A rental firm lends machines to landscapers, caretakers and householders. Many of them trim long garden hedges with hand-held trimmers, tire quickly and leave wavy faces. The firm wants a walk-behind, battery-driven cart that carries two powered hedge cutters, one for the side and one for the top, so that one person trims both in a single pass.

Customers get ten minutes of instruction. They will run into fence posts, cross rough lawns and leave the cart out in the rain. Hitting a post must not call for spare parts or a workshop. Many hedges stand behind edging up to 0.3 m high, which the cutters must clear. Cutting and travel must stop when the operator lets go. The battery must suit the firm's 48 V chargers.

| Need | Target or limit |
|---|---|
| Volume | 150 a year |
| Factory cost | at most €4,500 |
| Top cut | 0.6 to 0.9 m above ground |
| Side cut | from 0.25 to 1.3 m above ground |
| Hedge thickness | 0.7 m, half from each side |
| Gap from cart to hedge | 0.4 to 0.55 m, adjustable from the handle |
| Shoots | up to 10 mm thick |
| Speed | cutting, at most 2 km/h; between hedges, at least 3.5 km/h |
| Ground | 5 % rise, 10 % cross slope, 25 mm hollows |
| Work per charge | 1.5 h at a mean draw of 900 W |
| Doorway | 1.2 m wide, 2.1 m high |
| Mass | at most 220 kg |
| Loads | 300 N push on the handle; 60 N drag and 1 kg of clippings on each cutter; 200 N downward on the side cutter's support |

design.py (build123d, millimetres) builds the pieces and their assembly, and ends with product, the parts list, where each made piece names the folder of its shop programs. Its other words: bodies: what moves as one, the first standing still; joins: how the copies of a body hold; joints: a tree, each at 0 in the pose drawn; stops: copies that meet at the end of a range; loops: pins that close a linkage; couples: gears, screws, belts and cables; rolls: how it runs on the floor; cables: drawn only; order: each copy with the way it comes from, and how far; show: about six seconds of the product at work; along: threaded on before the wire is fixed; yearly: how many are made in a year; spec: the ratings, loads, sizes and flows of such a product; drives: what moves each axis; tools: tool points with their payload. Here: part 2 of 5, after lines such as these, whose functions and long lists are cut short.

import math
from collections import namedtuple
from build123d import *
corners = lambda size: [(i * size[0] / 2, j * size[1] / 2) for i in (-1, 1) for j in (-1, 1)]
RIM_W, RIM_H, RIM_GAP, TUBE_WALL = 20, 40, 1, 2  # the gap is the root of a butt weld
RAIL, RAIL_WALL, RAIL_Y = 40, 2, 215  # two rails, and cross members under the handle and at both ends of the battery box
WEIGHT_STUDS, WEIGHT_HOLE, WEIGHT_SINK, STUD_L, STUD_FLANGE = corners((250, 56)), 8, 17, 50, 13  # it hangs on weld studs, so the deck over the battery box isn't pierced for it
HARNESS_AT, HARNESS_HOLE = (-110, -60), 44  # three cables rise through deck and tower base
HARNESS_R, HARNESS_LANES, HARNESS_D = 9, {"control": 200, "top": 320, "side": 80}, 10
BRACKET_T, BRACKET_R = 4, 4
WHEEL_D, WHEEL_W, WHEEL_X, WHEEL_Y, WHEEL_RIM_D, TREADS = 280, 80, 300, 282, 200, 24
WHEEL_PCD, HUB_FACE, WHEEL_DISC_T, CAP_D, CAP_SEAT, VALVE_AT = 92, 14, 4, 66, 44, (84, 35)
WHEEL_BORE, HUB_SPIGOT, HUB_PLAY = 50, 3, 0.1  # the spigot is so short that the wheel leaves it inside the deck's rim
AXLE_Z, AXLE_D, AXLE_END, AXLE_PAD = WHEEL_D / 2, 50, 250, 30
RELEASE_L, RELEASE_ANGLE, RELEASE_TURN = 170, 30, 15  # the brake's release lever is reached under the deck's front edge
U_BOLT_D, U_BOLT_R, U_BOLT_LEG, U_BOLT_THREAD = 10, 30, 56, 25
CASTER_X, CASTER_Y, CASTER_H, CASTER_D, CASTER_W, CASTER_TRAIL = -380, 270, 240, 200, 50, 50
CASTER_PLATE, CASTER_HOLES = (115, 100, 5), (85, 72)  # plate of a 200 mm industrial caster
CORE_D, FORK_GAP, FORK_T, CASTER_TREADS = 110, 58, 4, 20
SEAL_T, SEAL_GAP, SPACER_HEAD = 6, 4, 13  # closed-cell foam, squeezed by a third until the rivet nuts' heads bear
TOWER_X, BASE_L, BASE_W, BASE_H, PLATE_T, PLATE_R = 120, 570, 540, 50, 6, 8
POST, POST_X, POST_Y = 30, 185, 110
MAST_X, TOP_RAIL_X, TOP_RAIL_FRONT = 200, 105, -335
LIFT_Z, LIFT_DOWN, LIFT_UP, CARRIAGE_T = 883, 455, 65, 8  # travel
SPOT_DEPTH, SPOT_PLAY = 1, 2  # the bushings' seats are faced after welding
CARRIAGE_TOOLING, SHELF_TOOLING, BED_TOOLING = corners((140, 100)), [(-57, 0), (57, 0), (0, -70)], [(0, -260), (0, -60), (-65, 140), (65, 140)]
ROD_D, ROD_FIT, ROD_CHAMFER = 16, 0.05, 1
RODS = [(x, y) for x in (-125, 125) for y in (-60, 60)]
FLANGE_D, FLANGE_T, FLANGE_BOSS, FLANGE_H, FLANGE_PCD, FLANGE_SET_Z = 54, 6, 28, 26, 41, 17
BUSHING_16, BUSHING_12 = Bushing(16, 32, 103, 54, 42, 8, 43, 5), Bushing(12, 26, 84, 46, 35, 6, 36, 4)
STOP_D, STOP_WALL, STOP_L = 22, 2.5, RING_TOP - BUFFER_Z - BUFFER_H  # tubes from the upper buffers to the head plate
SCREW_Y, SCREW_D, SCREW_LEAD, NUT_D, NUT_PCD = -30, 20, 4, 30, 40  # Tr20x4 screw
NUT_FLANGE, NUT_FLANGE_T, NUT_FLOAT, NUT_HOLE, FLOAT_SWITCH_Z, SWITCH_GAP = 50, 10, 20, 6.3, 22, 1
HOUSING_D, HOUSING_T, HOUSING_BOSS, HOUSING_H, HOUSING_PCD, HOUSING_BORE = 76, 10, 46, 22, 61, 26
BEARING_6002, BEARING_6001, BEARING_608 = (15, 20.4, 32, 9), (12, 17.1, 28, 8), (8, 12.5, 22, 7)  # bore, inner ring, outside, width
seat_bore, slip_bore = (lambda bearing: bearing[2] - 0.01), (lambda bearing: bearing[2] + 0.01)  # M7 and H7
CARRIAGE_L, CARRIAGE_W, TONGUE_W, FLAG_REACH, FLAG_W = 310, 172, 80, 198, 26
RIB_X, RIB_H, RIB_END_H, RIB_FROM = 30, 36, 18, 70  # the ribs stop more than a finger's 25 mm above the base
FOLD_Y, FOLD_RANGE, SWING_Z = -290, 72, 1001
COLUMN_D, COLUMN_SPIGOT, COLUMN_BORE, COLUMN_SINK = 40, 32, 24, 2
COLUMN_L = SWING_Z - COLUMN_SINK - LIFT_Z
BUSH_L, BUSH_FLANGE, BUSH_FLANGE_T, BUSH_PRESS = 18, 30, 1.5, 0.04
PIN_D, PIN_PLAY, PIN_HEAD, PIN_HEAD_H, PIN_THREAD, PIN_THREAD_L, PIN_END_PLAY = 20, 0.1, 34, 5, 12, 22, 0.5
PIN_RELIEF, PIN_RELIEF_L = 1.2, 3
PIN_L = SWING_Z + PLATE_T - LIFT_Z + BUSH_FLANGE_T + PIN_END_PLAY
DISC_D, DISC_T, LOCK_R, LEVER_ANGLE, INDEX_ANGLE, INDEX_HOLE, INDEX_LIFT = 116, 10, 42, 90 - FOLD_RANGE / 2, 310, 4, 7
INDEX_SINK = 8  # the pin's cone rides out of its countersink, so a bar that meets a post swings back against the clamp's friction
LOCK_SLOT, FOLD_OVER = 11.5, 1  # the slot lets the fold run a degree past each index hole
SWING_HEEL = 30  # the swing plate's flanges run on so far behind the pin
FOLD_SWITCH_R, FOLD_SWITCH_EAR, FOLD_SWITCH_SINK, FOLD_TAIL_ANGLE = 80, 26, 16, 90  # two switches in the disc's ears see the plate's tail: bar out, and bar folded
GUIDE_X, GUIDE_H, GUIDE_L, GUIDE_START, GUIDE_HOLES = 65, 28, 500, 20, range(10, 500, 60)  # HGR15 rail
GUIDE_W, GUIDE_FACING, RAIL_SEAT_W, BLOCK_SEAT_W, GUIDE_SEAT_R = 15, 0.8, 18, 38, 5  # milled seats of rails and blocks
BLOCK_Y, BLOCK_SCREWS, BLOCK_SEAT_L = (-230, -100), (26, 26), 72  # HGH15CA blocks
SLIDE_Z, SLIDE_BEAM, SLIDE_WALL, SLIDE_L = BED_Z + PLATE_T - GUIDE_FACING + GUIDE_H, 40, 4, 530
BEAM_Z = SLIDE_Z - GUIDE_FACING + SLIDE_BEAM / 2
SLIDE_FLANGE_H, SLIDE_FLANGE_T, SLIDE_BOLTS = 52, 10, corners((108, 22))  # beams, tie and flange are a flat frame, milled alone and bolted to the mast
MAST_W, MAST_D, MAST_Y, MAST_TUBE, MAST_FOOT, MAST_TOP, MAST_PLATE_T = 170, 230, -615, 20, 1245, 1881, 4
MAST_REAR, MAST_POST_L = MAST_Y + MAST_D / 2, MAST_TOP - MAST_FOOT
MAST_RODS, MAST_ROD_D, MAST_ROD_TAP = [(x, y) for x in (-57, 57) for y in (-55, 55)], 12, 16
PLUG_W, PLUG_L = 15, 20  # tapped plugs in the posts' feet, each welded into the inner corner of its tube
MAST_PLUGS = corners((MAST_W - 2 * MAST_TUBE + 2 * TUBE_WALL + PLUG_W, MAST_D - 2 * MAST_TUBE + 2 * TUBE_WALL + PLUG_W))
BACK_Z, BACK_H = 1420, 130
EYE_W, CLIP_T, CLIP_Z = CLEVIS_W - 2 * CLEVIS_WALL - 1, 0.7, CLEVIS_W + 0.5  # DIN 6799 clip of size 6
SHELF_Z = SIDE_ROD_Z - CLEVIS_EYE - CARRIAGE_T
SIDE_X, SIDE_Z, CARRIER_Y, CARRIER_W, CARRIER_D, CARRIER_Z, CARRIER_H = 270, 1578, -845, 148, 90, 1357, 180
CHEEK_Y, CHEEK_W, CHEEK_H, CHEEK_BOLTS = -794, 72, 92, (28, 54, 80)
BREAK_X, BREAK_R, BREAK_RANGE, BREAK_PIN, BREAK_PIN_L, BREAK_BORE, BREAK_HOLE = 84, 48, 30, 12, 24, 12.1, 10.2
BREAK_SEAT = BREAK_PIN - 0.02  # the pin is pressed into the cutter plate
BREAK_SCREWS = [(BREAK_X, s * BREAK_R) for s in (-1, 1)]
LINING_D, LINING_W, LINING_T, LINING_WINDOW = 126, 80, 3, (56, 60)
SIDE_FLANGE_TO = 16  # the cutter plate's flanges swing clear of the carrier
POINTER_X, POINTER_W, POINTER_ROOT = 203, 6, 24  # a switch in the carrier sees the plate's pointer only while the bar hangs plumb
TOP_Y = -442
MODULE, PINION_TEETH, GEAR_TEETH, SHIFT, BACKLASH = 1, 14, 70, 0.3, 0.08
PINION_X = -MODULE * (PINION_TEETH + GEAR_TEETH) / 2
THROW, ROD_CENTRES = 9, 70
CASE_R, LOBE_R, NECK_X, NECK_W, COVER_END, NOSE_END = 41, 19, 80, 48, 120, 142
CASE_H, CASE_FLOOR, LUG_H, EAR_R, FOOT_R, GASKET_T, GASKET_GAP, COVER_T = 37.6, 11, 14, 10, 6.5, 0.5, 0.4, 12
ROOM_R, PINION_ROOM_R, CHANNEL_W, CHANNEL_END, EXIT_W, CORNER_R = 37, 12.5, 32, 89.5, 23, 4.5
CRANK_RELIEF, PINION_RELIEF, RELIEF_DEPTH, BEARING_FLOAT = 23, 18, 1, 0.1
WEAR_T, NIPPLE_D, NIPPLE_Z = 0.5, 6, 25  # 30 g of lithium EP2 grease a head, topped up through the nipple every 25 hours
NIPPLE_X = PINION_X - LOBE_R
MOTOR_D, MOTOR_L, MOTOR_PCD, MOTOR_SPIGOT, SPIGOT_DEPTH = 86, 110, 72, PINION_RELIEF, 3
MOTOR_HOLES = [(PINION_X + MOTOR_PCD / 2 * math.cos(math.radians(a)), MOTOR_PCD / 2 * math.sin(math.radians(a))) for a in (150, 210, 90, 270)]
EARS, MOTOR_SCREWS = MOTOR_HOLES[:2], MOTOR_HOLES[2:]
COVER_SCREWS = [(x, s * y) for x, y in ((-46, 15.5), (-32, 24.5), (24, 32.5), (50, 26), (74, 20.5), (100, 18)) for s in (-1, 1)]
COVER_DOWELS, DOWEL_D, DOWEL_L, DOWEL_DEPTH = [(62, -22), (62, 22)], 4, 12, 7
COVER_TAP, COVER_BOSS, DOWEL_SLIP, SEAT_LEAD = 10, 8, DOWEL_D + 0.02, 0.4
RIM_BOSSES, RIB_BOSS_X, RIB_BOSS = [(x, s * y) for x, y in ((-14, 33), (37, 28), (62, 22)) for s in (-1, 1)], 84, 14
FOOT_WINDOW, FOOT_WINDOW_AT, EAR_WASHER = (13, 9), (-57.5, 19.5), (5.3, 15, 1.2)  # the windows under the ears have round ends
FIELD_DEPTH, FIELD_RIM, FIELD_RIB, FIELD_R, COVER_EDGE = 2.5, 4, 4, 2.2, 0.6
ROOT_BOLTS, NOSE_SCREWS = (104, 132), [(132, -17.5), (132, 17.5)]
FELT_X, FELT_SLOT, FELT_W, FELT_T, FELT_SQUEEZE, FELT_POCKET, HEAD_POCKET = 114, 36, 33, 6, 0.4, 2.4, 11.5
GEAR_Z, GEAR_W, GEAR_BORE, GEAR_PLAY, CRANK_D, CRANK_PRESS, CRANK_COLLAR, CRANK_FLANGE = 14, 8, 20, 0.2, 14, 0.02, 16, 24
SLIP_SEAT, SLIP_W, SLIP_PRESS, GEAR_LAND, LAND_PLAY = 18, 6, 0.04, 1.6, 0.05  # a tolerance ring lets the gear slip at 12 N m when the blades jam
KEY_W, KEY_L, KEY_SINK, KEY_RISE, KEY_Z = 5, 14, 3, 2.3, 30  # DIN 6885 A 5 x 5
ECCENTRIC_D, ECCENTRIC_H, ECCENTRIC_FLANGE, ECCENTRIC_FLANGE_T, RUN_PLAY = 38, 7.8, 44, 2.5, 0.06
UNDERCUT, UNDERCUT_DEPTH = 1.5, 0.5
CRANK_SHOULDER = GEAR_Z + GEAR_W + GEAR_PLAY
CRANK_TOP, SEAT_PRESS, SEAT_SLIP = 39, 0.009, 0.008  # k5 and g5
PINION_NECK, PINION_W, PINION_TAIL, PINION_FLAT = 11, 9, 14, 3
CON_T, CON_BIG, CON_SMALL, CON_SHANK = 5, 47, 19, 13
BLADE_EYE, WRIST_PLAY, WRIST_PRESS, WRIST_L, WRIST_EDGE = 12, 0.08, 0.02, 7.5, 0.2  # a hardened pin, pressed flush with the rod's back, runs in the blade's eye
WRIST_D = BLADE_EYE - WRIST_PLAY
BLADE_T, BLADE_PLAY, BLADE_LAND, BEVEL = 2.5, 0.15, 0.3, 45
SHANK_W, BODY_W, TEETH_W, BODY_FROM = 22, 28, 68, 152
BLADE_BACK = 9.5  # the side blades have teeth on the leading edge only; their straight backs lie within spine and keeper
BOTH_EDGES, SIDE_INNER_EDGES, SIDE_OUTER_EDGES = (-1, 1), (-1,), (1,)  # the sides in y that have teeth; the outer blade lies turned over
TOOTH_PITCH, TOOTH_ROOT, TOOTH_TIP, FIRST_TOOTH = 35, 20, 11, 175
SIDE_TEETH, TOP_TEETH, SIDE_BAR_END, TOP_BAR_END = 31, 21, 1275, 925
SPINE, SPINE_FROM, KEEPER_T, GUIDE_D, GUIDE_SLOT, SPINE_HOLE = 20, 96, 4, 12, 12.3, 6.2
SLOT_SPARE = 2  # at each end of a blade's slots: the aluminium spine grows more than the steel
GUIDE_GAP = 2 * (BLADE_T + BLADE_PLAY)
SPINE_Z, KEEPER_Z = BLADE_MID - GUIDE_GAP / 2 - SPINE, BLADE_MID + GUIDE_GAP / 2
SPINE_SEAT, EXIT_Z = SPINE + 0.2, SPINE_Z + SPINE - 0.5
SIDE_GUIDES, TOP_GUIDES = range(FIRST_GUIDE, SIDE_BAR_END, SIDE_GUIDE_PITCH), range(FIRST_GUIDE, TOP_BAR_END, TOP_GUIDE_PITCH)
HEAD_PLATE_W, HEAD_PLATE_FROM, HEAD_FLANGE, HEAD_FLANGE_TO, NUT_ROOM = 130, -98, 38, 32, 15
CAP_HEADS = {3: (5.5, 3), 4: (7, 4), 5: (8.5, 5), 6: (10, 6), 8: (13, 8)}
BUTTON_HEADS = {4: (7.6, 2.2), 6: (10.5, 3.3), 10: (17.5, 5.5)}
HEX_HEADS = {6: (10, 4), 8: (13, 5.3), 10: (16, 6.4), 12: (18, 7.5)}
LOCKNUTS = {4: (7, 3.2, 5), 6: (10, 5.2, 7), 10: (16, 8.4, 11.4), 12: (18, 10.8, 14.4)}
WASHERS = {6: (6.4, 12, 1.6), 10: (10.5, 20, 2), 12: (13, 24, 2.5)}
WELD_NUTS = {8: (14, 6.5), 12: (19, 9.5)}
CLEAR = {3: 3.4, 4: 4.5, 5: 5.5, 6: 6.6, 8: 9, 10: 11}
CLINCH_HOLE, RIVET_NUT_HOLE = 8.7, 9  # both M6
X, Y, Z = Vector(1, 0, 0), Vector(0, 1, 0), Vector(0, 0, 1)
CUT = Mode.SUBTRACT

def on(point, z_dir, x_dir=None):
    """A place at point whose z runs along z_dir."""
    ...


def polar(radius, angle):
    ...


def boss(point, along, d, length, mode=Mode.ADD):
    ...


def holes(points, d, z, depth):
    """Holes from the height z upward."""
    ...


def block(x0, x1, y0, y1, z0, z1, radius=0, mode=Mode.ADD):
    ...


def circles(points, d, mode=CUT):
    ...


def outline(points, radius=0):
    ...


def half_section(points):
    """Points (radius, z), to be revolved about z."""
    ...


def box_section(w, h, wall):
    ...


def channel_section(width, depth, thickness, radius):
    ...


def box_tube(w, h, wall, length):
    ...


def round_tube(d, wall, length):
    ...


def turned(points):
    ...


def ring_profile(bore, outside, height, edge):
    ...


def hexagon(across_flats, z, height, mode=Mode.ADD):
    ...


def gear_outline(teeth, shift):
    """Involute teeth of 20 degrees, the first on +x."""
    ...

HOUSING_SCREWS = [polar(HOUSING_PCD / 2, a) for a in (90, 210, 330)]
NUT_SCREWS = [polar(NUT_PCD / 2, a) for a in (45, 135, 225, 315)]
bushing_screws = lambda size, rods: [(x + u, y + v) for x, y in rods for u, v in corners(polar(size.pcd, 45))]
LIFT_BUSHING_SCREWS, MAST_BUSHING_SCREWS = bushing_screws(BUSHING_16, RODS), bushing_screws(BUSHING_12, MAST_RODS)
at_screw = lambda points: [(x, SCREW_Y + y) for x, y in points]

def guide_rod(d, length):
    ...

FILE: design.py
def make_rod_flange():
    bore, neck, rim = (ROD_D + ROD_FIT) / 2, FLANGE_BOSS / 2, FLANGE_D / 2
    with BuildPart() as part:
        revolve(half_section([(bore, 0.5), (bore + 0.5, 0), (rim - 0.5, 0), (rim, 0.5), (rim, FLANGE_T - 0.5), (rim - 0.5, FLANGE_T), (neck, FLANGE_T),
                              (neck, FLANGE_H - 0.5), (neck - 0.5, FLANGE_H), (bore + 0.5, FLANGE_H), (bore, FLANGE_H - 0.5)]), Axis.Z)
        holes([(s * FLANGE_PCD / 2, 0) for s in (-1, 1)], CLEAR[6], 0, FLANGE_T)
        boss((0, 0, FLANGE_SET_Z), Y, 6, neck, CUT)
    return part.part


def make_stop_tube():
    return round_tube(STOP_D, STOP_WALL, STOP_L)


def make_bearing_housing():
    bore, seat, neck, rim, shoulder = HOUSING_BORE / 2, seat_bore(BEARING_6002) / 2, HOUSING_BOSS / 2, HOUSING_D / 2, HOUSING_H - BEARING_6002[3]
    with BuildPart() as part:
        revolve(half_section([(bore, 0), (rim - 0.5, 0), (rim, 0.5), (rim, HOUSING_T - 0.5), (rim - 0.5, HOUSING_T), (neck, HOUSING_T), (neck, HOUSING_H - 0.5),
                              (neck - 0.5, HOUSING_H), (seat + 0.5, HOUSING_H), (seat, HOUSING_H - 0.5), (seat, shoulder), (bore, shoulder)]), Axis.Z)
        holes(HOUSING_SCREWS, CLEAR[6], 0, HOUSING_T)
    return part.part


def carriage_blank():
    x, y, tongue = CARRIAGE_L / 2, CARRIAGE_W / 2, TONGUE_W / 2
    with BuildPart() as part:
        with BuildSketch():
            add(outline([(-x, -y), (-tongue, -y), (-tongue, FOLD_Y - tongue), (tongue, FOLD_Y - tongue), (tongue, -y), (x, -y), (x, y),
                         (-FLAG_REACH, y), (-FLAG_REACH, y - FLAG_W), (-x, y - FLAG_W)], 8))
            circles(RODS, BUSHING_16.body + 0.5)
            circles([(0, SCREW_Y)], NUT_D + 0.5)
            circles([(0, FOLD_Y)], COLUMN_SPIGOT + 0.4)
            circles(CARRIAGE_TOOLING, CLEAR[6])
        extrude(amount=CARRIAGE_T)
    return part.part


def make_lift_carriage():
    with BuildPart() as part:
        add(carriage_blank())
        holes(RODS, BUSHING_16.flange + SPOT_PLAY, 0, SPOT_DEPTH)
        holes(LIFT_BUSHING_SCREWS, BUSHING_16.screw, 0, CARRIAGE_T)
        holes(at_screw(NUT_SCREWS), 5, 0, CARRIAGE_T)
    return part.part


def make_arm_rib():
    """x runs with the carriage's y, and y downward."""
    with BuildPart() as part:
        extrude(outline([(RIB_FROM, 0), (FOLD_Y - 25, 0), (FOLD_Y - 25, RIB_END_H), (-CARRIAGE_W / 2 - 20, RIB_H), (SCREW_Y, RIB_H), (RIB_FROM, RIB_END_H)], 2), PLATE_T)
        holes([(SCREW_Y, FLOAT_SWITCH_Z)], 12, 0, PLATE_T)
    return part.part


def make_hinge_column():
    bore, spigot, body, top = COLUMN_BORE / 2, COLUMN_SPIGOT / 2, COLUMN_D / 2, COLUMN_L + COLUMN_SINK - DISC_T
    return turned([(bore, 0.5), (bore + 0.5, 0), (spigot - 0.5, 0), (spigot, 0.5), (spigot, CARRIAGE_T), (body, CARRIAGE_T), (body, top), (spigot, top),
                   (spigot, COLUMN_L - 0.5), (spigot - 0.5, COLUMN_L), (bore + 0.5, COLUMN_L), (bore, COLUMN_L - 0.5)])


INDEX_HOLES = [polar(LOCK_R, INDEX_ANGLE - a) for a in (0, FOLD_RANGE)]
FOLD_SWITCH_HOLES = [polar(FOLD_SWITCH_R, FOLD_TAIL_ANGLE - a) for a in (0, FOLD_RANGE)]


def make_index_disc():
    with BuildPart() as part:
        with BuildSketch():
            Circle(DISC_D / 2)
            for x, y in FOLD_SWITCH_HOLES:
                SlotCenterPoint((x / 2, y / 2), (x, y), FOLD_SWITCH_EAR)
            circles([(0, 0)], COLUMN_SPIGOT + 0.4)
            circles([polar(LOCK_R, LEVER_ANGLE)], 10)
        extrude(amount=DISC_T)
        with Locations(*[(x, y, DISC_T) for x, y in INDEX_HOLES]):
            CounterSinkHole(INDEX_HOLE / 2, INDEX_SINK / 2, counter_sink_angle=90)
        with Locations(*[(x, y, DISC_T) for x, y in FOLD_SWITCH_HOLES]):
            CounterSinkHole(6, FOLD_SWITCH_SINK / 2, counter_sink_angle=90)
    return part.part


def flanged_bush(inside, outside, length, flange, flange_t):
    bore, seat, rim = inside / 2, (outside + BUSH_PRESS) / 2, flange / 2
    return turned([(bore, 0.5 - flange_t), (bore + 0.5, -flange_t), (rim, -flange_t), (rim, 0), (seat, 0), (seat, length - 0.5), (seat - 0.5, length), (bore, length)])


def make_hinge_bush():
    return flanged_bush(PIN_D, COLUMN_BORE, BUSH_L, BUSH_FLANGE, BUSH_FLANGE_T)


def make_hinge_pin():
    """z runs from under the head to the thread."""
    head, r, thread, end = PIN_HEAD / 2, (PIN_D - PIN_PLAY) / 2, PIN_THREAD / 2, PIN_L + PIN_THREAD_L
    return turned([(0, -PIN_HEAD_H), (head - 0.5, -PIN_HEAD_H), (head, 0.5 - PIN_HEAD_H), (head, 0), (r, 0), (r, PIN_L - 0.5), (r - 0.5, PIN_L),
                   (thread - PIN_RELIEF, PIN_L), (thread - PIN_RELIEF, PIN_L + PIN_RELIEF_L), (thread, PIN_L + PIN_RELIEF_L),
                   (thread, end - 1.2), (thread - 1.2, end), (0, end)])


def head_plate_features(start, end):
    """Side flanges and holes of a plate that carries a cutter on its face z = 0."""
    section = Plane((start, 0, 0), -Y, X) * channel_section(HEAD_PLATE_W, HEAD_FLANGE, PLATE_T, PLATE_R)
    extrude(section, end - start, dir=X)
    holes([(PINION_X, 0)], MOTOR_SPIGOT + 1, -PLATE_T, PLATE_T)
    holes(MOTOR_HOLES, 6, -PLATE_T, PLATE_T)
    holes([(x, 0) for x in ROOT_BOLTS], NUT_ROOM, -PLATE_T, PLATE_T)
    holes(NOSE_SCREWS, 5, -PLATE_T, PLATE_T)


HEAD_PLATE_FLAT, HEAD_PLATE_END = HEAD_PLATE_W / 2 - PLATE_T - PLATE_R, NOSE_END + 3
PIVOT_X = TOP_Y - FOLD_Y
about_pivot = lambda angle, r=LOCK_R: (PIVOT_X - polar(r, angle)[1], -polar(r, angle)[0])


def arc_slot(points):
    """The slot of an M10 screw, through three points."""
    with BuildSketch() as sketch:
        with BuildLine(mode=Mode.PRIVATE) as arc:
            ThreePointArc(*points)
        SlotArc(arc.edge(), LOCK_SLOT)
    return sketch.sketch


def make_swing_plate():
    heel = PIVOT_X - SWING_HEEL
    half = [(PIVOT_X - DISC_D / 2, 28), (heel, HEAD_PLATE_FLAT), (HEAD_FLANGE_TO, HEAD_PLATE_FLAT), (HEAD_PLATE_END, 30)]
    with BuildPart() as part:
        with BuildSketch(Plane.XY.offset(-PLATE_T)):
            add(outline(half + [(x, -y) for x, y in half[::-1]]))
            SlotCenterPoint(about_pivot(FOLD_TAIL_ANGLE), about_pivot(FOLD_TAIL_ANGLE, FOLD_SWITCH_R), FOLD_SWITCH_EAR)
        extrude(amount=PLATE_T)
        head_plate_features(heel, HEAD_FLANGE_TO)
        holes([(PIVOT_X, 0)], PIN_D, -PLATE_T, PLATE_T)
        holes([about_pivot(INDEX_ANGLE)], 12.2, -PLATE_T, PLATE_T)
        extrude(arc_slot([about_pivot(LEVER_ANGLE + k * FOLD_RANGE / 2) for k in range(3)]), PLATE_T, dir=-Z, mode=CUT)
    return part.part


# ---------------------------------------------------------------- Slide and mast
def rail_seat():
    """x runs along the beam. The rail is pushed against the seat's +y edge."""
    start, end = GUIDE_START - GUIDE_SEAT_R, GUIDE_START + GUIDE_L + GUIDE_SEAT_R
    with BuildSketch() as sketch:
        with Locations(((start + end) / 2, (GUIDE_W - RAIL_SEAT_W) / 2)):
            RectangleRounded(end - start, RAIL_SEAT_W, GUIDE_SEAT_R)
    return sketch.sketch


def make_slide_beam():
    with BuildPart() as part:
        extrude(box_section(SLIDE_BEAM, SLIDE_BEAM, SLIDE_WALL), SLIDE_L)
        extrude(on((0, -SLIDE_BEAM / 2, 0), -Y, Z) * rail_seat(), GUIDE_FACING, dir=Y, mode=CUT)
        for z in GUIDE_HOLES:
            boss((0, -SLIDE_BEAM / 2, GUIDE_START + z), Y, 4, SLIDE_WALL, CUT)
    return part.part


def make_slide_tie():
    return box_tube(POST, POST, TUBE_WALL, 2 * GUIDE_X - SLIDE_BEAM)


def make_slide_flange():
    with BuildPart() as part:
        with BuildSketch():
            RectangleRounded(MAST_W, SLIDE_FLANGE_H, 4)
            circles(SLIDE_BOLTS, 8)
            SlotOverall(70, 24, mode=CUT)
        extrude(amount=SLIDE_FLANGE_T)
    return part.part


def make_mast_back_plate():
    with BuildPart() as part:
        with BuildSketch():
            RectangleRounded(MAST_W, BACK_H, 4)
            circles([(x, BACK_Z + BACK_H / 2 - BEAM_Z + y) for x, y in SLIDE_BOLTS], CLEAR[8])
        extrude(amount=PLATE_T)
    return part.part


def make_mast_post():
    return box_tube(MAST_TUBE, MAST_TUBE, TUBE_WALL, MAST_POST_L)


def make_post_plug():
    with BuildPart() as part:
        block(-PLUG_W / 2, PLUG_W / 2, -PLUG_W / 2, PLUG_W / 2, 0, PLUG_L, 1)
        holes([(0, 0)], 6, 0, PLUG_L)
    return part.part


def make_mast_long_tie():
    return box_tube(MAST_TUBE, MAST_TUBE, TUBE_WALL, MAST_D - 2 * MAST_TUBE)


def make_mast_short_tie():
    return box_tube(MAST_TUBE, MAST_TUBE, TUBE_WALL, MAST_W - 2 * MAST_TUBE)


def make_mast_top_plate():
    with BuildPart() as part:
        with BuildSketch():
            RectangleRounded(MAST_W, MAST_D, 3)
            circles(MAST_RODS, CLEAR[6])
            with Locations((0, -60), (0, 0)):
                SlotOverall(56, 10, mode=CUT)
        extrude(amount=MAST_PLATE_T)
    return part.part


def make_mast_foot_plate():
    with BuildPart() as part:
        with BuildSketch():
            RectangleRounded(MAST_W, MAST_D, 3)
            circles(MAST_RODS + MAST_PLUGS, 7)
            RectangleRounded(90, 160, 15, mode=CUT)  # clippings fall through
        extrude(amount=MAST_PLATE_T)
    return part.part


def make_mast_rod():
    with BuildPart() as part:
        revolve(guide_rod(MAST_ROD_D, MAST_POST_L), Axis.Z)
        holes([(0, 0)], 6, 0, MAST_ROD_TAP)
        holes([(0, 0)], 6, MAST_POST_L - MAST_ROD_TAP, MAST_ROD_TAP)
    return part.part


def shelf_blank():
    """About the middle of the mast; its tongue passes between the front posts."""
    x, y, gap, face = MAST_W / 2 - 3, MAST_D / 2 - MAST_TUBE - 5, MAST_W / 2 - MAST_TUBE - 5, -MAST_D / 2 - 5
    left, right = (SIDE_X - MAST_X + s * (CARRIER_W / 2 - BRACKET_T - 1) for s in (-1, 1))
    front = CHEEK_Y - CHEEK_W / 2 - 1 - MAST_Y
    with BuildPart() as part:
        with BuildSketch():
            add(outline([(-x, y), (-x, -y), (-gap, -y), (left, CARRIER_Y + CARRIER_D + 4 - MAST_Y), (left, front), (right, front), (right, face),
                         (gap, face), (gap, -y), (x, -y), (x, y)], 4))
            circles(MAST_RODS, BUSHING_12.body + 0.5)
            circles(SHELF_TOOLING, CLEAR[6])
            with Locations((SIDE_X - MAST_X, CHEEK_Y - MAST_Y)):  # clippings fall through
                RectangleRounded(80, 50, 12, mode=CUT)
        extrude(amount=CARRIAGE_T)
    return part.part


def make_lift_shelf():
    with BuildPart() as part:
        add(shelf_blank())
        holes(MAST_RODS, BUSHING_12.flange + SPOT_PLAY, 0, SPOT_DEPTH)
        holes(MAST_BUSHING_SCREWS, BUSHING_12.screw, 0, CARRIAGE_T)
    return part.part


def make_shelf_cheek():
    with BuildPart() as part:
        with BuildSketch() as plan:
            Rectangle(CHEEK_W, CHEEK_H, align=(Align.CENTER, Align.MIN))
            fillet(plan.vertices().group_by(Axis.Y)[-1], 8)
            circles([(0, y) for y in CHEEK_BOLTS], 6)
        extrude(amount=PLATE_T)
    return part.part


def make_cutter_carrier():
    """Placed like its cutter: the face of its web is z = 0."""
    top = SIDE_Z - CARRIER_Z - CARRIER_H
    with BuildPart() as part:
        extrude(Plane((top, 0, 0), -Y, X) * channel_section(CARRIER_W, CARRIER_D, BRACKET_T, BRACKET_R), CARRIER_H, dir=X)
        holes([(BREAK_X, 0)], BREAK_BORE, -BRACKET_T, BRACKET_T)
        holes([(POINTER_X, 0)], 12, -BRACKET_T, BRACKET_T)
        for side in (90, 270):
            extrude(Pos(BREAK_X, 0) * arc_slot([polar(BREAK_R, side + k * BREAK_RANGE) for k in (-1, 0, 1)]), BRACKET_T, dir=-Z, mode=CUT)
        for z in CHEEK_BOLTS:
            boss((SIDE_Z - SHELF_Z - CARRIAGE_T - z, -CARRIER_W / 2, CARRIER_Y - CHEEK_Y), Y, 7.5, CARRIER_W, CUT)
    return part.part


def make_cutter_plate():
    waist, tip = SIDE_FLANGE_TO + PLATE_T, POINTER_X + 10
    with BuildPart() as part:
        with BuildSketch(Plane.XY.offset(-PLATE_T)):
            add(outline([(HEAD_PLATE_FROM, -HEAD_PLATE_FLAT), (HEAD_PLATE_FROM, HEAD_PLATE_FLAT), (waist, HEAD_PLATE_FLAT), (waist, -HEAD_PLATE_FLAT)]))
            with Locations(((waist + HEAD_PLATE_END) / 2, 0)):
                RectangleRounded(HEAD_PLATE_END - waist, HEAD_PLATE_W, 4)
            half = [(HEAD_PLATE_END, POINTER_ROOT / 2), (POINTER_X - 10, POINTER_W / 2), (tip, POINTER_W / 2)]
            add(outline(half + [(x, -y) for x, y in half[::-1]]))
            circles([(BREAK_X, 0)], BREAK_SEAT)
            circles(BREAK_SCREWS, BREAK_HOLE)
        extrude(amount=PLATE_T)
        head_plate_features(HEAD_PLATE_FROM, SIDE_FLANGE_TO)
    return part.part


def friction_ring(hole):
    """About the breakaway's pivot; both screws pass through it, so it turns with the cutter."""
    with BuildSketch() as sketch:
        Circle(LINING_D / 2)
        Rectangle(LINING_W, 2 * LINING_D, mode=Mode.INTERSECT)
        fillet(sketch.vertices(), 6)
        RectangleRounded(*LINING_WINDOW, 8, mode=CUT)
        circles([(0, y) for _, y in BREAK_SCREWS], hole)
    return sketch.sketch


def make_friction_lining():
    with BuildPart() as part:
        extrude(friction_ring(BREAK_HOLE), LINING_T)
    return part.part


def make_pressure_plate():
    with BuildPart() as part:
        extrude(friction_ring(WASHERS[10][0]), BRACKET_T)
    return part.part


# ---------------------------------------------------------------- Cutter
def head_outline(end):
    """Round the pinion and the gear, tapering to the neck."""
    lobe = math.degrees(math.acos((CASE_R - LOBE_R) / PINION_X))
    neck = math.degrees(math.atan2(NECK_W / 2, NECK_X) + math.acos(CASE_R / math.hypot(NECK_X, NECK_W / 2)))
    tip = Vector(PINION_X, 0) + polar(LOBE_R, lobe)
    with BuildSketch() as sketch:
        with BuildLine():
            Polyline((end, 0), (end, NECK_W / 2), (NECK_X, NECK_W / 2), polar(CASE_R, neck))
            ThreePointArc(polar(CASE_R, neck), polar(CASE_R, 90), polar(CASE_R, lobe))
            Line(polar(CASE_R, lobe), tip)
            mirror(about=Plane.XZ)
            ThreePointArc(tip, (PINION_X - LOBE_R, 0), (tip.X, -tip.Y))
        make_face()
        fillet([v for v in sketch.vertices() if abs(v.X - end) < 0.01 and abs(v.Y) > 1], 3)
        fillet([v for v in sketch.vertices() if abs(v.X - NECK_X) < 0.01], 40)
    face = sketch.face()
    return Sketch([face if face.normal_at().Z > 0 else -face])


def case_foot():
    """The head's outline with its two ears and its nose."""
    with BuildSketch() as sketch:
        add(head_outline(NOSE_END))
        for x, y in EARS:
            SlotCenterPoint((PINION_X - 8, y), (x, y), 2 * EAR_R)
        with Locations(((EARS[0][0] + PINION_X) / 2, 0)):
            Rectangle(PINION_X - EARS[0][0], 2 * EARS[0][1])
        fillet([v for v in sketch.vertices() if abs(v.X - EARS[0][0]) < 0.01 and abs(v.Y) < EARS[0][1]], FOOT_R)
        fillet([v for v in sketch.vertices() if EARS[0][0] + 1 < v.X < 0 and abs(abs(v.Y) - EARS[0][1] - EAR_R) < 0.01], FOOT_R)
    return sketch.sketch


def foot_windows():
    x, y = FOOT_WINDOW_AT
    with BuildSketch() as sketch:
        for s in (-1, 1):
            with Locations((x, s * y)):
                SlotOverall(*FOOT_WINDOW, rotation=s * 35)
    return sketch.sketch


def gear_room():
    with BuildSketch() as sketch:
        Circle(ROOM_R)
        circles([(PINION_X, 0)], 2 * PINION_ROOM_R, Mode.ADD)
        with Locations((CHANNEL_END / 2, 0)):
            RectangleRounded(CHANNEL_END, CHANNEL_W, CORNER_R)
    return sketch.sketch


def cover_fields():
    """The sunk fields between the cover's rim, ribs and bosses."""
    with BuildSketch() as sketch:
        add(head_outline(COVER_END))
        offset(amount=-FIELD_RIM - FIELD_R)
        circles([(PINION_X, 0)], BEARING_608[2] + 4 + 2 * FIELD_R)
        circles([(0, 0)], BEARING_6001[2] + 4 + 2 * FIELD_R)
        circles(COVER_SCREWS + RIM_BOSSES, COVER_BOSS + 2 * FIELD_R)
        circles([(RIB_BOSS_X, 0)], RIB_BOSS + 2 * FIELD_R)
        Rectangle(FIELD_RIB + 2 * FIELD_R, 2 * CASE_R, mode=CUT)
        Rectangle(2 * COVER_END, FIELD_RIB + 2 * FIELD_R, mode=CUT)
        with Locations((COVER_END, 0)):
            Rectangle(50, 2 * CASE_R, mode=CUT)
    return Sketch([Face(face.outer_wire().offset_2d(FIELD_R)) for face in sketch.faces() if face.area > 20])


def felt_slot():
    with BuildSketch() as sketch:
        with Locations((FELT_X, 0)):
            SlotOverall(FELT_SLOT, FELT_T, rotation=90)
    return sketch.sketch


def seat_chamfer(x, d, z, way):
    """The lead-in of a bearing seat whose mouth is at the height z."""
    revolve(Pos(x, 0) * half_section([(0, z), (d / 2 + SEAT_LEAD, z), (d / 2, z + way * SEAT_LEAD), (0, z + way * SEAT_LEAD)]), Axis((x, 0, 0), Z), mode=CUT)


def make_gear_case():
    with BuildPart() as part:
        extrude(case_foot(), LUG_H)
        extrude(foot_windows(), LUG_H, mode=CUT)
        extrude(head_outline(COVER_END), CASE_H)
        extrude(Plane.XY.offset(CASE_FLOOR) * gear_room(), CASE_H, mode=CUT)
        block(SPINE_FROM - CORNER_R, NOSE_END + 10, -SPINE_SEAT / 2, SPINE_SEAT / 2, SPINE_Z, CASE_H, CORNER_R, CUT)
        block(NECK_X, NOSE_END, -EXIT_W / 2, EXIT_W / 2, EXIT_Z, CASE_H, mode=CUT)
        extrude(Plane.XY.offset(EXIT_Z) * felt_slot(), CASE_H, mode=CUT)
        boss((NIPPLE_X, 0, NIPPLE_Z), X, NIPPLE_D, LOBE_R, CUT)
        for x, bearing in ((0, BEARING_6001), (PINION_X, BEARING_608)):
            holes([(x, 0)], slip_bore(bearing), CASE_FLOOR - bearing[3], bearing[3])
            seat_chamfer(x, slip_bore(bearing), CASE_FLOOR, -1)
        holes([(0, 0)], CRANK_RELIEF, CASE_FLOOR - BEARING_6001[3] - RELIEF_DEPTH, RELIEF_DEPTH)
        holes([(PINION_X, 0)], MOTOR_SPIGOT, 0, CASE_FLOOR)
        seat_chamfer(PINION_X, MOTOR_SPIGOT, 0, 1)
        holes(EARS + NOSE_SCREWS, CLEAR[5], 0, LUG_H)
        holes([(x, 0) for x in ROOT_BOLTS], CLEAR[6], 0, SPINE_Z)
        holes(COVER_SCREWS, 3, CASE_H - COVER_TAP, COVER_TAP)
        holes(COVER_DOWELS, DOWEL_D, CASE_H - DOWEL_DEPTH, DOWEL_DEPTH)
    return part.part


COVER_Z = CASE_H + GASKET_GAP + WEAR_T

cover_seat = lambda bearing: CRANK_TOP + bearing[3] + BEARING_FLOAT - COVER_Z


def make_gear_cover():
    with BuildPart() as part:
        extrude(head_outline(COVER_END), COVER_T)
        chamfer(part.edges().group_by(Axis.Z)[-1], COVER_EDGE)
        extrude(Plane.XY.offset(COVER_T - FIELD_DEPTH) * cover_fields(), FIELD_DEPTH, dir=Z, mode=CUT)
        for x, bearing, relief in ((0, BEARING_6001, CRANK_RELIEF), (PINION_X, BEARING_608, PINION_RELIEF)):
            holes([(x, 0)], seat_bore(bearing), 0, cover_seat(bearing))
            holes([(x, 0)], relief, 0, cover_seat(bearing) + RELIEF_DEPTH)
            seat_chamfer(x, seat_bore(bearing), 0, 1)
        extrude(felt_slot(), FELT_POCKET, mode=CUT)
        holes([(ROOT_BOLTS[0], 0)], HEAD_POCKET, 0, FELT_POCKET)
        holes(COVER_SCREWS, CLEAR[3], 0, COVER_T)
        holes(COVER_DOWELS, DOWEL_SLIP, 0, DOWEL_DEPTH - 1)
    return part.part


def make_cover_gasket():
    with BuildPart() as part:
        with BuildSketch():
            add(head_outline(COVER_END))
            add(gear_room(), mode=CUT)
            with Locations((COVER_END, 0)):
                Rectangle(COVER_END, EXIT_W, mode=CUT)
            add(felt_slot(), mode=CUT)
            circles(COVER_SCREWS, CLEAR[3])
            circles(COVER_DOWELS, CLEAR[4])
        extrude(amount=GASKET_T)
    return part.part


def make_wear_plate():
    """Clamped under the cover; it keeps the outer rod on its eccentric."""
    with BuildPart() as part:
        with BuildSketch():
            add(head_outline(COVER_END))
            circles([(0, 0)], CRANK_D + 2)
            circles([(PINION_X, 0)], PINION_NECK + 2)
            circles([(ROOT_BOLTS[0], 0)], HEAD_POCKET)
            add(felt_slot(), mode=CUT)
            circles(COVER_SCREWS, CLEAR[3])
            circles(COVER_DOWELS, DOWEL_D + 0.3)
        extrude(amount=WEAR_T)
    return part.part


def make_felt_wiper():
    """It stands across the blades' exit and presses on the keeper and on both edges of the blades; y is the head's z."""
    blades, keeper, under = SHANK_W / 2 - FELT_SQUEEZE, SPINE / 2 - FELT_SQUEEZE, KEEPER_Z + KEEPER_T - FELT_SQUEEZE
    half = [(keeper, under), (keeper, KEEPER_Z), (blades, KEEPER_Z), (blades, EXIT_Z), (FELT_W / 2, EXIT_Z), (FELT_W / 2, COVER_Z + FELT_POCKET + FELT_SQUEEZE)]
    with BuildPart() as part:
        extrude(outline(half + [(-x, y) for x, y in half[::-1]]), FELT_T)
    return part.part


journals = lambda bearing: (bearing[0] + SEAT_PRESS, bearing[0] - SEAT_SLIP)
tip_radius = lambda teeth, shift: MODULE * (teeth / 2 + 1 + shift)


def shaft_profile(bearing, start, steps):
    """Two journals with lead-ins. Between them steps, each a diameter and the height at which it ends."""
    (tight, slip), end = (d / 2 for d in journals(bearing)), CRANK_TOP + bearing[3]
    levels = [CASE_FLOOR, *(z for _, z in steps)]
    *body, (last, _) = [(d / 2, z) for (d, top), low in zip(steps, levels) for z in (low, top)]
    return [(0, start), (tight - 0.5, start), (tight, start + 0.5), (tight, CASE_FLOOR), *body, (last, CRANK_TOP - 0.4), (last - 0.4, CRANK_TOP),
            (slip, CRANK_TOP), (slip, end - 0.5), (slip - 0.5, end), (0, end)]


PINION_SHAFT = (BEARING_608, -PINION_TAIL, [(PINION_NECK, CRANK_TOP)])
# The gear stops on the flange and is centred by the land; the eccentrics stop on the shoulder of the tolerance ring's seat, and one key clocks both
CRANK_SHAFT = (BEARING_6001, CASE_FLOOR - BEARING_6001[3], [(CRANK_COLLAR, CASE_FLOOR + 1), (CRANK_FLANGE, GEAR_Z), (GEAR_BORE - LAND_PLAY, GEAR_Z + GEAR_LAND),
                                                            (SLIP_SEAT, CRANK_SHOULDER), (CRANK_D + CRANK_PRESS, CRANK_TOP)])
KEY_AT_SHAFT = on((CRANK_D / 2 - KEY_SINK, 0, KEY_Z), X, Z)


def make_pinion():
    with BuildPart() as part:
        revolve(half_section(shaft_profile(*PINION_SHAFT)), Axis.Z)
        extrude(Plane.XY.offset(GEAR_Z) * gear_outline(PINION_TEETH, SHIFT), PINION_W, dir=Z)
        block(PINION_FLAT, PINION_NECK, -PINION_NECK, PINION_NECK, -PINION_TAIL, 0, mode=CUT)
    return part.part


def key_outline():
    with BuildSketch() as sketch:
        SlotOverall(KEY_L, KEY_W)
    return sketch.sketch


def make_crank_shaft():
    with BuildPart() as part:
        revolve(half_section(shaft_profile(*CRANK_SHAFT)), Axis.Z)
        extrude(KEY_AT_SHAFT * key_outline(), KEY_W, mode=CUT)
    return part.part


def make_crank_gear():
    with BuildPart() as part:
        extrude(gear_outline(GEAR_TEETH, -SHIFT), GEAR_W, dir=Z)
        holes([(0, 0)], GEAR_BORE, 0, GEAR_W)
        seat_chamfer(0, GEAR_BORE, 0, 1)
    return part.part


JOURNAL_R, JOURNAL_H = (ECCENTRIC_D - RUN_PLAY) / 2, ECCENTRIC_H - ECCENTRIC_FLANGE_T
ECCENTRIC_PROFILE = [(0, 0), (JOURNAL_R - 0.4, 0), (JOURNAL_R, 0.4), (JOURNAL_R, JOURNAL_H), (ECCENTRIC_FLANGE / 2, JOURNAL_H), (ECCENTRIC_FLANGE / 2, ECCENTRIC_H), (0, ECCENTRIC_H)]


def undercut_section():
    with BuildSketch() as sketch:
        SlotCenterToCenter(2 * UNDERCUT_DEPTH, UNDERCUT)
    return sketch.sketch


def make_eccentric():
    with BuildPart() as part:
        revolve(half_section(ECCENTRIC_PROFILE), Axis.Z)
        revolve(Plane.XZ * Pos(JOURNAL_R + UNDERCUT / 2, JOURNAL_H - UNDERCUT / 2) * undercut_section(), Axis.Z, mode=CUT)
        holes([(0, -THROW)], CRANK_D, 0, ECCENTRIC_H)
        block(0, CRANK_D / 2 + KEY_RISE, -THROW - KEY_W / 2, -THROW + KEY_W / 2, 0, ECCENTRIC_H, mode=CUT)
    return part.part


def make_connecting_rod():
    with BuildPart() as part:
        with BuildSketch() as plan:
            Circle(CON_BIG / 2)
            circles([(ROD_CENTRES, 0)], CON_SMALL, Mode.ADD)
            Rectangle(ROD_CENTRES, CON_SHANK, align=(Align.MIN, Align.CENTER))
            fillet([v for v in plan.vertices() if abs(abs(v.Y) - CON_SHANK / 2) < 0.01], 14)
            circles([(0, 0)], ECCENTRIC_D)
            circles([(ROD_CENTRES, 0)], WRIST_D - WRIST_PRESS)
        extrude(amount=CON_T)
    return part.part


def make_wrist_pin():
    r, edge = WRIST_D / 2, WRIST_EDGE
    return turned([(0, 0), (r - edge, 0), (r, edge), (r, WRIST_L - edge), (r - edge, WRIST_L), (0, WRIST_L)])


def cutting_edge(teeth, lead, inset=0):
    """The toothed edge on the -y side at mid-stroke; inset moves it into the metal."""
    flank = math.atan2((TOOTH_ROOT - TOOTH_TIP) / 2, (TEETH_W - BODY_W) / 2)
    less = inset * (1 - math.sin(flank)) / math.cos(flank)
    gullet, tip, root_half, tip_half = inset - BODY_W / 2, inset - TEETH_W / 2, TOOTH_ROOT / 2 - less, TOOTH_TIP / 2 - less
    points = [(BODY_FROM, gullet)]
    for k in range(teeth):
        x = FIRST_TOOTH + lead + k * TOOTH_PITCH
        points += [(x - root_half, gullet), (x - tip_half, tip), (x + tip_half, tip), (x + root_half, gullet)]
    return points + [(FIRST_TOOTH + teeth * TOOTH_PITCH, gullet)]


def blade_outline(edge, edges):
    """A side that has no teeth is a straight back."""
    back = [(x, -BLADE_BACK) for x, _ in (edge[0], edge[-1])]
    near, far = (edge if s in edges else back for s in BOTH_EDGES)
    return outline(near + [(x, -y) for x, y in far[::-1]])


def blade(teeth, guides, lead, edges=BOTH_EDGES):
    """Its flat cutting face is z = 0. lead sets the outer blade's teeth half a pitch on."""
    section = lambda inset: blade_outline(cutting_edge(teeth, lead, inset), edges)
    inset = (BLADE_T - BLADE_LAND) / math.tan(math.radians(BEVEL))
    travel = 2 * (THROW + SLOT_SPARE)
    with BuildPart() as part:
        loft([Pos(0, 0, BLADE_LAND) * section(0), Pos(0, 0, BLADE_T) * section(inset)], ruled=True)
        extrude(section(0), BLADE_LAND)
        with BuildSketch():
            SlotCenterPoint(((ROD_CENTRES + BODY_FROM) / 2, 0), (ROD_CENTRES, 0), SHANK_W)
        extrude(amount=BLADE_T)
        with BuildSketch():
            circles([(ROD_CENTRES, 0)], BLADE_EYE, Mode.ADD)
            with Locations((sum(ROOT_BOLTS) / 2, 0)):
                SlotCenterToCenter(ROOT_BOLTS[1] - ROOT_BOLTS[0] + travel, GUIDE_SLOT)
            with Locations(*[(x, 0) for x in guides]):
                SlotCenterToCenter(travel, GUIDE_SLOT)
        extrude(amount=BLADE_T, mode=CUT)
    return part.part


def make_top_inner_blade():
    return blade(TOP_TEETH, TOP_GUIDES, 0)


def make_top_outer_blade():
    return blade(TOP_TEETH, TOP_GUIDES, TOOTH_PITCH / 2)


def make_side_inner_blade():
    return blade(SIDE_TEETH, SIDE_GUIDES, 0, SIDE_INNER_EDGES)


def make_side_outer_blade():
    return blade(SIDE_TEETH, SIDE_GUIDES, TOOTH_PITCH / 2, SIDE_OUTER_EDGES)


def spine(end, guides):
    with BuildPart() as part:
        block(SPINE_FROM, end, -SPINE / 2, SPINE / 2, -SPINE / 2, SPINE / 2)
        holes([(x, 0) for x in (*ROOT_BOLTS, *guides)], SPINE_HOLE, -SPINE / 2, SPINE)
    return part.part


def make_top_spine():
    return spine(TOP_BAR_END, TOP_GUIDES)


def make_side_spine():
    return spine(SIDE_BAR_END, SIDE_GUIDES)


def keeper(end, guides):
    with BuildPart() as part:
        block(SPINE_FROM - 2, end, -SPINE / 2, SPINE / 2, 0, KEEPER_T, 5)
        holes([(x, 0) for x in (*ROOT_BOLTS, *guides)], CLEAR[6], 0, KEEPER_T)
    return part.part


def make_top_keeper():
    return keeper(TOP_BAR_END, TOP_GUIDES)


def make_side_keeper():
    return keeper(SIDE_BAR_END, SIDE_GUIDES)


def make_guide_spacer():
    return round_tube(GUIDE_D, (GUIDE_D - SPINE_HOLE) / 2, GUIDE_GAP)


# ---------------------------------------------------------------- Bought: fasteners and bearings
def shank(d, length):
    tip = min(0.6, 0.12 * d)
    return [(0, -length), (d / 2 - tip, -length), (d / 2, tip - length), (d / 2, 0)]


def make_cap_screw(d, length):
    head, high = CAP_HEADS[d]
    with BuildPart() as part:
        revolve(half_section(shank(d, length) + [(head / 2, 0), (head / 2, 0.9 * high), (0.45 * head, high), (0, high)]), Axis.Z)
        hexagon(d - 1, 0.45 * high, high, CUT)
    return part.part


def make_button_screw(d, length):
    head, high = BUTTON_HEADS[d]
    with BuildPart() as part:
        revolve(half_section(shank(d, length) + [(head / 2, 0), (head / 2, 0.15 * high), (0.45 * head, 0.4 * high), (0.22 * head, high), (0, high)]), Axis.Z)
        hexagon(0.6 * d, 0.35 * high, high, CUT)
    return part.part


def make_hex_bolt(d, length):
    with BuildPart() as part:
        revolve(half_section(shank(d, length) + [(0, 0)]), Axis.Z)
        hexagon(HEX_HEADS[d][0], 0, HEX_HEADS[d][1])
    return part.part


def make_set_screw(d, length):
    with BuildPart() as part:
        revolve(half_section(shank(d, length) + [(0, 0)]), Axis.Z)
        hexagon(d / 2, -0.39 * length, length, CUT)
    return part.part


def make_shoulder_screw(size):
    r, head, end = size.d / 2 - 0.02, size.head / 2, -size.length
    thread = [(x, z + end) for x, z in shank(size.thread, size.thread_l)]
    with BuildPart() as part:
        revolve(half_section(thread + [(r, end), (r, 0), (head, 0), (head, size.head_h - 0.5), (head - 0.5, size.head_h), (0, size.head_h)]), Axis.Z)
        hexagon(size.d / 2, 0.4 * size.head_h, size.head_h, CUT)
    return part.part


def make_weld_stud():
    return turned(shank(6, STUD_L)[:-1] + [(3, -1), (STUD_FLANGE / 2, -1), (STUD_FLANGE / 2, 0), (0, 0)])


def make_locknut(d):
    flats, body, high = LOCKNUTS[d]
    with BuildPart() as part:
        hexagon(flats, 0, body)
        revolve(half_section([(0, body), (0.47 * flats, body), (0.4 * flats, high), (0, high)]), Axis.Z)
        holes([(0, 0)], d, 0, high)
    return part.part


def make_thin_nut(d, flats, high):
    with BuildPart() as part:
        hexagon(flats, 0, high)
        holes([(0, 0)], d, 0, high)
    return part.part


def make_weld_nut(d):
    flats, high = WELD_NUTS[d]
    with BuildPart() as part:
        block(-flats / 2, flats / 2, -flats / 2, flats / 2, 0, high, 1)
        holes([(0, 0)], d, 0, high)
    return part.part


def make_wing_screw(d, length):
    with BuildPart() as part:
        revolve(half_section(shank(d, length) + [(6, 0), (4.5, 7), (0, 7)]), Axis.Z)
        extrude(Plane.XZ * outline([(-5, 1), (5, 1), (16, 9), (13, 16), (3, 7), (-3, 7), (-13, 16), (-16, 9)], 1), 1.2, both=True)
    return part.part


def make_grease_nipple():
    with BuildPart() as part:
        revolve(half_section([(0, -5.5), (NIPPLE_D / 2, -5.5), (NIPPLE_D / 2, 3), (2.4, 3), (2.4, 5.5), (3.25, 6.5), (3.25, 8), (2.2, 10), (0, 10)]), Axis.Z)
        hexagon(7, 0, 3)
        holes([(0, 0)], 2, -5.5, 14)
    return part.part


def make_crank_key():
    with BuildPart() as part:
        extrude(key_outline(), KEY_W)
    return part.part


def make_rivet_nut():
    """The bulge that forms behind the wall is left off"""
    return turned([(3.2, -SEAL_GAP), (SPACER_HEAD / 2, -SEAL_GAP), (SPACER_HEAD / 2, 0), (RIVET_NUT_HOLE / 2, 0), (RIVET_NUT_HOLE / 2, 11), (3, 11), (3, 3.5), (3.2, 3.5)])


def make_washer(bore, outside, thickness):
    return round_tube(outside, (outside - bore) / 2, thickness)


def make_dowel(d, length):
    return turned([(0, 0), (0.4 * d, 0), (d / 2, 0.1 * d), (d / 2, length - 0.1 * d), (0.4 * d, length), (0, length)])


def make_clevis_pin():
    """z runs from under the head."""
    groove = CLIP_Z + CLIP_T + 0.05
    return turned([(0, -3), (6, -3), (7, -2), (7, 0), (4, 0), (4, CLIP_Z), (3, CLIP_Z), (3, groove), (4, groove), (4, groove + 2), (3, groove + 3), (0, groove + 3)])


def make_e_clip():
    with BuildPart() as part:
        boss((0, 0, 0), Z, 12.3, CLIP_T)
        holes([(0, 0)], 6, 0, CLIP_T)
        block(-2.63, 2.63, -7, 0, 0, CLIP_T, mode=CUT)
    return part.part


def ball_track(bearing, play):
    r, middle, half = bearing[1] / 2, bearing[3] / 2, bearing[3] / 5 + play
    return half_section([(r - 0.6 - play, middle - half), (r + 1, middle - half), (r + 1, middle + half), (r - 0.6 - play, middle + half)])


def make_inner_ring(bearing):
    with BuildPart() as part:
        add(make_washer(bearing[0], bearing[1], bearing[3]))
        revolve(ball_track(bearing, 0.02), Axis.Z, mode=CUT)
    return part.part


def make_outer_ring(bearing):
    with BuildPart() as part:
        revolve(half_section(ring_profile(bearing[1] + 0.3, bearing[2], bearing[3], 0.3)), Axis.Z)
        revolve(ball_track(bearing, 0), Axis.Z)
    return part.part


under_head = lambda size: size.thick - size.screw - 0.1  # what is left of a bushing's flange under its counterbores


def make_linear_bushing(size):
    screws = bushing_screws(size, [(0, 0)])
    with BuildPart() as part:
        with BuildSketch():
            Circle(size.flange / 2)
            Rectangle(size.flats, size.flats, mode=Mode.INTERSECT)
        extrude(amount=-size.thick)
        boss((0, 0, 0), Z, size.body, size.length - size.thick)
        holes([(0, 0)], size.bore + 0.04, -size.thick, size.length)
        holes(screws, CLEAR[size.screw], -size.thick, size.thick)
        holes(screws, CAP_HEADS[size.screw][0] + 0.5, -size.thick, size.thick - under_head(size))
    return part.part


def make_guide_rail():
    """Along y; its seat is z = 0 and it stands toward +z."""
    with BuildPart() as part:
        block(-GUIDE_W / 2, GUIDE_W / 2, 0, GUIDE_L, 0, 15)
        for s in (-1, 1):
            block(s * 7.5 - 1.5, s * 7.5 + 1.5, 0, GUIDE_L, 6, 10, mode=CUT)
        holes([(0, y) for y in GUIDE_HOLES], CLEAR[4], 0, 15)
        holes([(0, y) for y in GUIDE_HOLES], 7.5, 9.7, 15)
    return part.part


def make_guide_block():
    with BuildPart() as part:
        block(-17, 17, -30.5, 30.5, 0, 23.7)
        block(-7.53, 7.53, -31, 31, GUIDE_H - 15.03, 24, mode=CUT)
        for s in (-1, 1):
            block(s * 7.5 - 1.45, s * 7.5 + 1.45, -30.5, 30.5, GUIDE_H - 9.97, GUIDE_H - 6.03)
        holes(corners(BLOCK_SCREWS), 4, 0, 6)
    return part.part


def make_tube_cap(w, h, wall):
    with BuildPart() as part:
        block(-w / 2, w / 2, -h / 2, h / 2, 0, 3, 1.5 * wall)
        block(wall - w / 2, w / 2 - wall, wall - h / 2, h / 2 - wall, -12, 0, wall)
        block(wall + 2 - w / 2, w / 2 - wall - 2, wall + 2 - h / 2, h / 2 - wall - 2, -12, 0, mode=CUT)
    return part.part


def make_cable_entry(sheet):
    """A split grommet that closes its hole and grips each cable."""
    r, lip = HARNESS_HOLE / 2, HARNESS_HOLE / 16
    with BuildPart() as part:
        revolve(half_section([(0, -2.5), (r + lip, -2.5), (r + lip, 0), (r, 0), (r, sheet), (r + 3, sheet), (r + 3, sheet + 2.5), (0, sheet + 2.5)]), Axis.Z)
        holes([polar(HARNESS_R, a) for a in HARNESS_LANES.values()], HARNESS_D, -2.5, sheet + 5)
    return part.part


def make_cable_tie(w, h):
    with BuildPart() as part:
        block(-w / 2 - 1.2, w / 2 + 1.2, -h / 2 - 1.2, h / 2 + 1.2, -2.5, 2.5, 4.2)
        block(-w / 2 - 7, -w / 2, -3, 3, -3.5, 3.5)
        block(-w / 2, w / 2, -h / 2, h / 2, -4, 4, 3, CUT)
    return part.part


# ---------------------------------------------------------------- Bought: wheels and drives
def make_tyre():
    r, rim, w = WHEEL_D / 2, WHEEL_RIM_D / 2, WHEEL_W / 2
    with BuildPart() as part:
        with BuildSketch(Plane.XZ):
            with BuildLine():
                Polyline((rim + 6, -w + 6), (rim, -w + 10), (rim, w - 10), (rim + 6, w - 6))
                for s in (-1, 1):
                    ThreePointArc((rim + 6, s * (w - 6)), (r - 15, s * (w - 0.5)), (r, s * (w - 20)))
                Line((r, 20 - w), (r, w - 20))
            make_face()
        revolve(axis=Axis.Z)
        revolve(half_section([(r - 4, -2), (r, -2), (r, 2), (r - 4, 2)]), Axis.Z, mode=CUT)
        for s in (-1, 1):
            with Locations((0, 0, s * (w / 2 + 9))):
                with PolarLocations(r, TREADS, start_angle=s * 90 / TREADS):
                    Box(14, 7, w, mode=CUT)
    return part.part


def make_wheel_rim():
    r, w, disc = WHEEL_RIM_D / 2, WHEEL_W / 2, HUB_FACE + WHEEL_DISC_T
    with BuildPart() as part:
        revolve(half_section([(WHEEL_BORE / 2, HUB_FACE), (64, HUB_FACE), (80, 2), (r - 3, 2), (r - 3, 8 - w), (r + 6, 3 - w), (r + 6, 6 - w), (r, 10 - w), (r, w - 10), (r + 6, w - 6),
                              (r + 6, w - 3), (r - 3, w - 8), (r - 3, 6), (81, 6), (65, disc), (WHEEL_BORE / 2, disc)]), Axis.Z)
        boss((*polar(*VALVE_AT), 4), Z, 7, 20)
        boss((*polar(*VALVE_AT), 20), Z, 10, 11)
        holes([polar(WHEEL_PCD / 2, a) for a in (45, 135, 225, 315)], CLEAR[10], HUB_FACE, WHEEL_DISC_T)
    return part.part


def make_hub_cap():
    r, seat = CAP_D / 2, CAP_SEAT / 2
    with BuildPart() as part:
        revolve(half_section([(0, 0), (0, 18), (r - 2, 18), (r, 0), (seat, 0), (seat, -7), (seat - 2, -7), (seat - 2, 0)]), Axis.Z)
        fillet(part.edges().group_by(Axis.Z)[-1], 7)
        holes([(0, 0)], CAP_SEAT - 4, 0, 15)
    return part.part


AXLE_MOTOR_AT, AXLE_SOCKET_Y = (-92, 20), 80
RELEASE_AT = on((AXLE_MOTOR_AT[0], -106, AXLE_MOTOR_AT[1]), -Y) * Rot(0, 0, RELEASE_ANGLE)


def make_brake_release(play=0):
    """A cam that presses the brake's armature back, and stays there past its centre."""
    with BuildPart() as part:
        with BuildSketch():
            Circle(15 + play)
            SlotCenterPoint((RELEASE_L / 2, 0), (RELEASE_L, 0), 12 + 2 * play)
        extrude(amount=2.5 + play, both=True)
        boss((RELEASE_L - 40, 0, 0), X, 16, 50)
    return part.part


def make_transaxle():
    """Differential, axle tubes, motor and brake, along y."""
    x, z = AXLE_MOTOR_AT
    with BuildPart() as part:
        boss((0, -AXLE_END, 0), Y, AXLE_D, 2 * AXLE_END)
        boss((0, 80, 0), Y, 140, 80)
        boss((x, 100, z), Y, 104, 60)
        boss((x, -60, z), Y, 108, 160)
        boss((x, -100, z), Y, 84, 40)
        boss((x, -112, z), Y, 44, 12)
        for turn in (0, RELEASE_TURN):
            add(RELEASE_AT * Rot(0, 0, -turn) * make_brake_release(0.03), mode=CUT)
        boss((x, AXLE_SOCKET_Y, z), Z, 24, 66)
        for s in (-1, 1):
            block(-45, 45, s * RAIL_Y - 20, s * RAIL_Y + 20, 15, AXLE_PAD)
            boss((0, s * AXLE_END, 0), -s * Y, 20.06, 120, CUT)
        holes(corners((2 * U_BOLT_R, 2 * RAIL_Y)), CLEAR[10], 15, AXLE_PAD)
    return part.part


def make_half_shaft():
    inner, spigot, tip = AXLE_END - WHEEL_Y, (WHEEL_BORE - HUB_PLAY) / 2, HUB_FACE + HUB_SPIGOT
    with BuildPart() as part:
        revolve(half_section([(0, inner - 119), (10, inner - 119), (10, inner + 0.3), (22, inner + 0.3), (22, HUB_FACE - 12), (58, HUB_FACE - 12), (58, HUB_FACE),
                              (spigot, HUB_FACE), (spigot, tip - 0.5), (spigot - 0.5, tip), (CAP_SEAT / 2, tip), (CAP_SEAT / 2, HUB_FACE - 4), (0, HUB_FACE - 4)]), Axis.Z)
        holes([polar(WHEEL_PCD / 2, a) for a in (45, 135, 225, 315)], 10, HUB_FACE - 12, 12)
    return part.part


def make_caster_plate():
    long, wide, thick = CASTER_PLATE
    with BuildPart() as part:
        block(-long / 2, long / 2, -wide / 2, wide / 2, -thick, 0, 10)
        boss((0, 0, -15), Z, 80, 10)
        boss((0, 0, -27.2), Z, 20, 13)
        boss((0, 0, -30), Z, 30, 2.8)
        holes(corners(CASTER_HOLES), CLEAR[10], -thick, thick)
    return part.part


def make_caster_fork():
    axle, half = CASTER_D / 2 - CASTER_H, FORK_GAP / 2
    with BuildPart() as part:
        with BuildSketch(Plane.XZ, mode=Mode.PRIVATE) as cheek:
            add(outline([(-27, -21), (33, -21), (33, -42), (17.5 - CASTER_TRAIL, axle - 9.5), (-19 - CASTER_TRAIL, axle + 6)]))
            circles([(-CASTER_TRAIL, axle)], 40, Mode.ADD)
        extrude(cheek.sketch, half + FORK_T, both=True)
        block(-100, 100, -half, half, -200, -27, mode=CUT)
        boss((0, 0, -27), Z, 76, 11.95)
        holes([(0, 0)], 20.06, -28, 14)
        boss((-CASTER_TRAIL, -50, axle), Y, 12.2, 100, CUT)
    return part.part


def make_caster_core():
    half = [(6.05, FORK_GAP / 2 - 0.2), (20, FORK_GAP / 2 - 0.2), (24, 12), (CORE_D / 2 - 12, 12), (CORE_D / 2 - 7, CASTER_W / 2 - 2), (CORE_D / 2, CASTER_W / 2 - 2)]
    return turned(half + [(r, -z) for r, z in half[::-1]])


def make_caster_tyre():
    with BuildPart() as part:
        with BuildSketch():
            Circle(CASTER_D / 2)
        extrude(amount=CASTER_W / 2, both=True)
        fillet(part.edges().filter_by(GeomType.CIRCLE), 12)
        holes([(0, 0)], CORE_D, -CASTER_W, 2 * CASTER_W)
        for s in (-1, 1):
            with Locations((0, 0, s * (CASTER_W / 2 - 2))):
                with PolarLocations(CASTER_D / 2, CASTER_TREADS, start_angle=s * 90 / CASTER_TREADS):
                    Box(12, 5, CASTER_W / 2 + 6, mode=CUT)
    return part.part
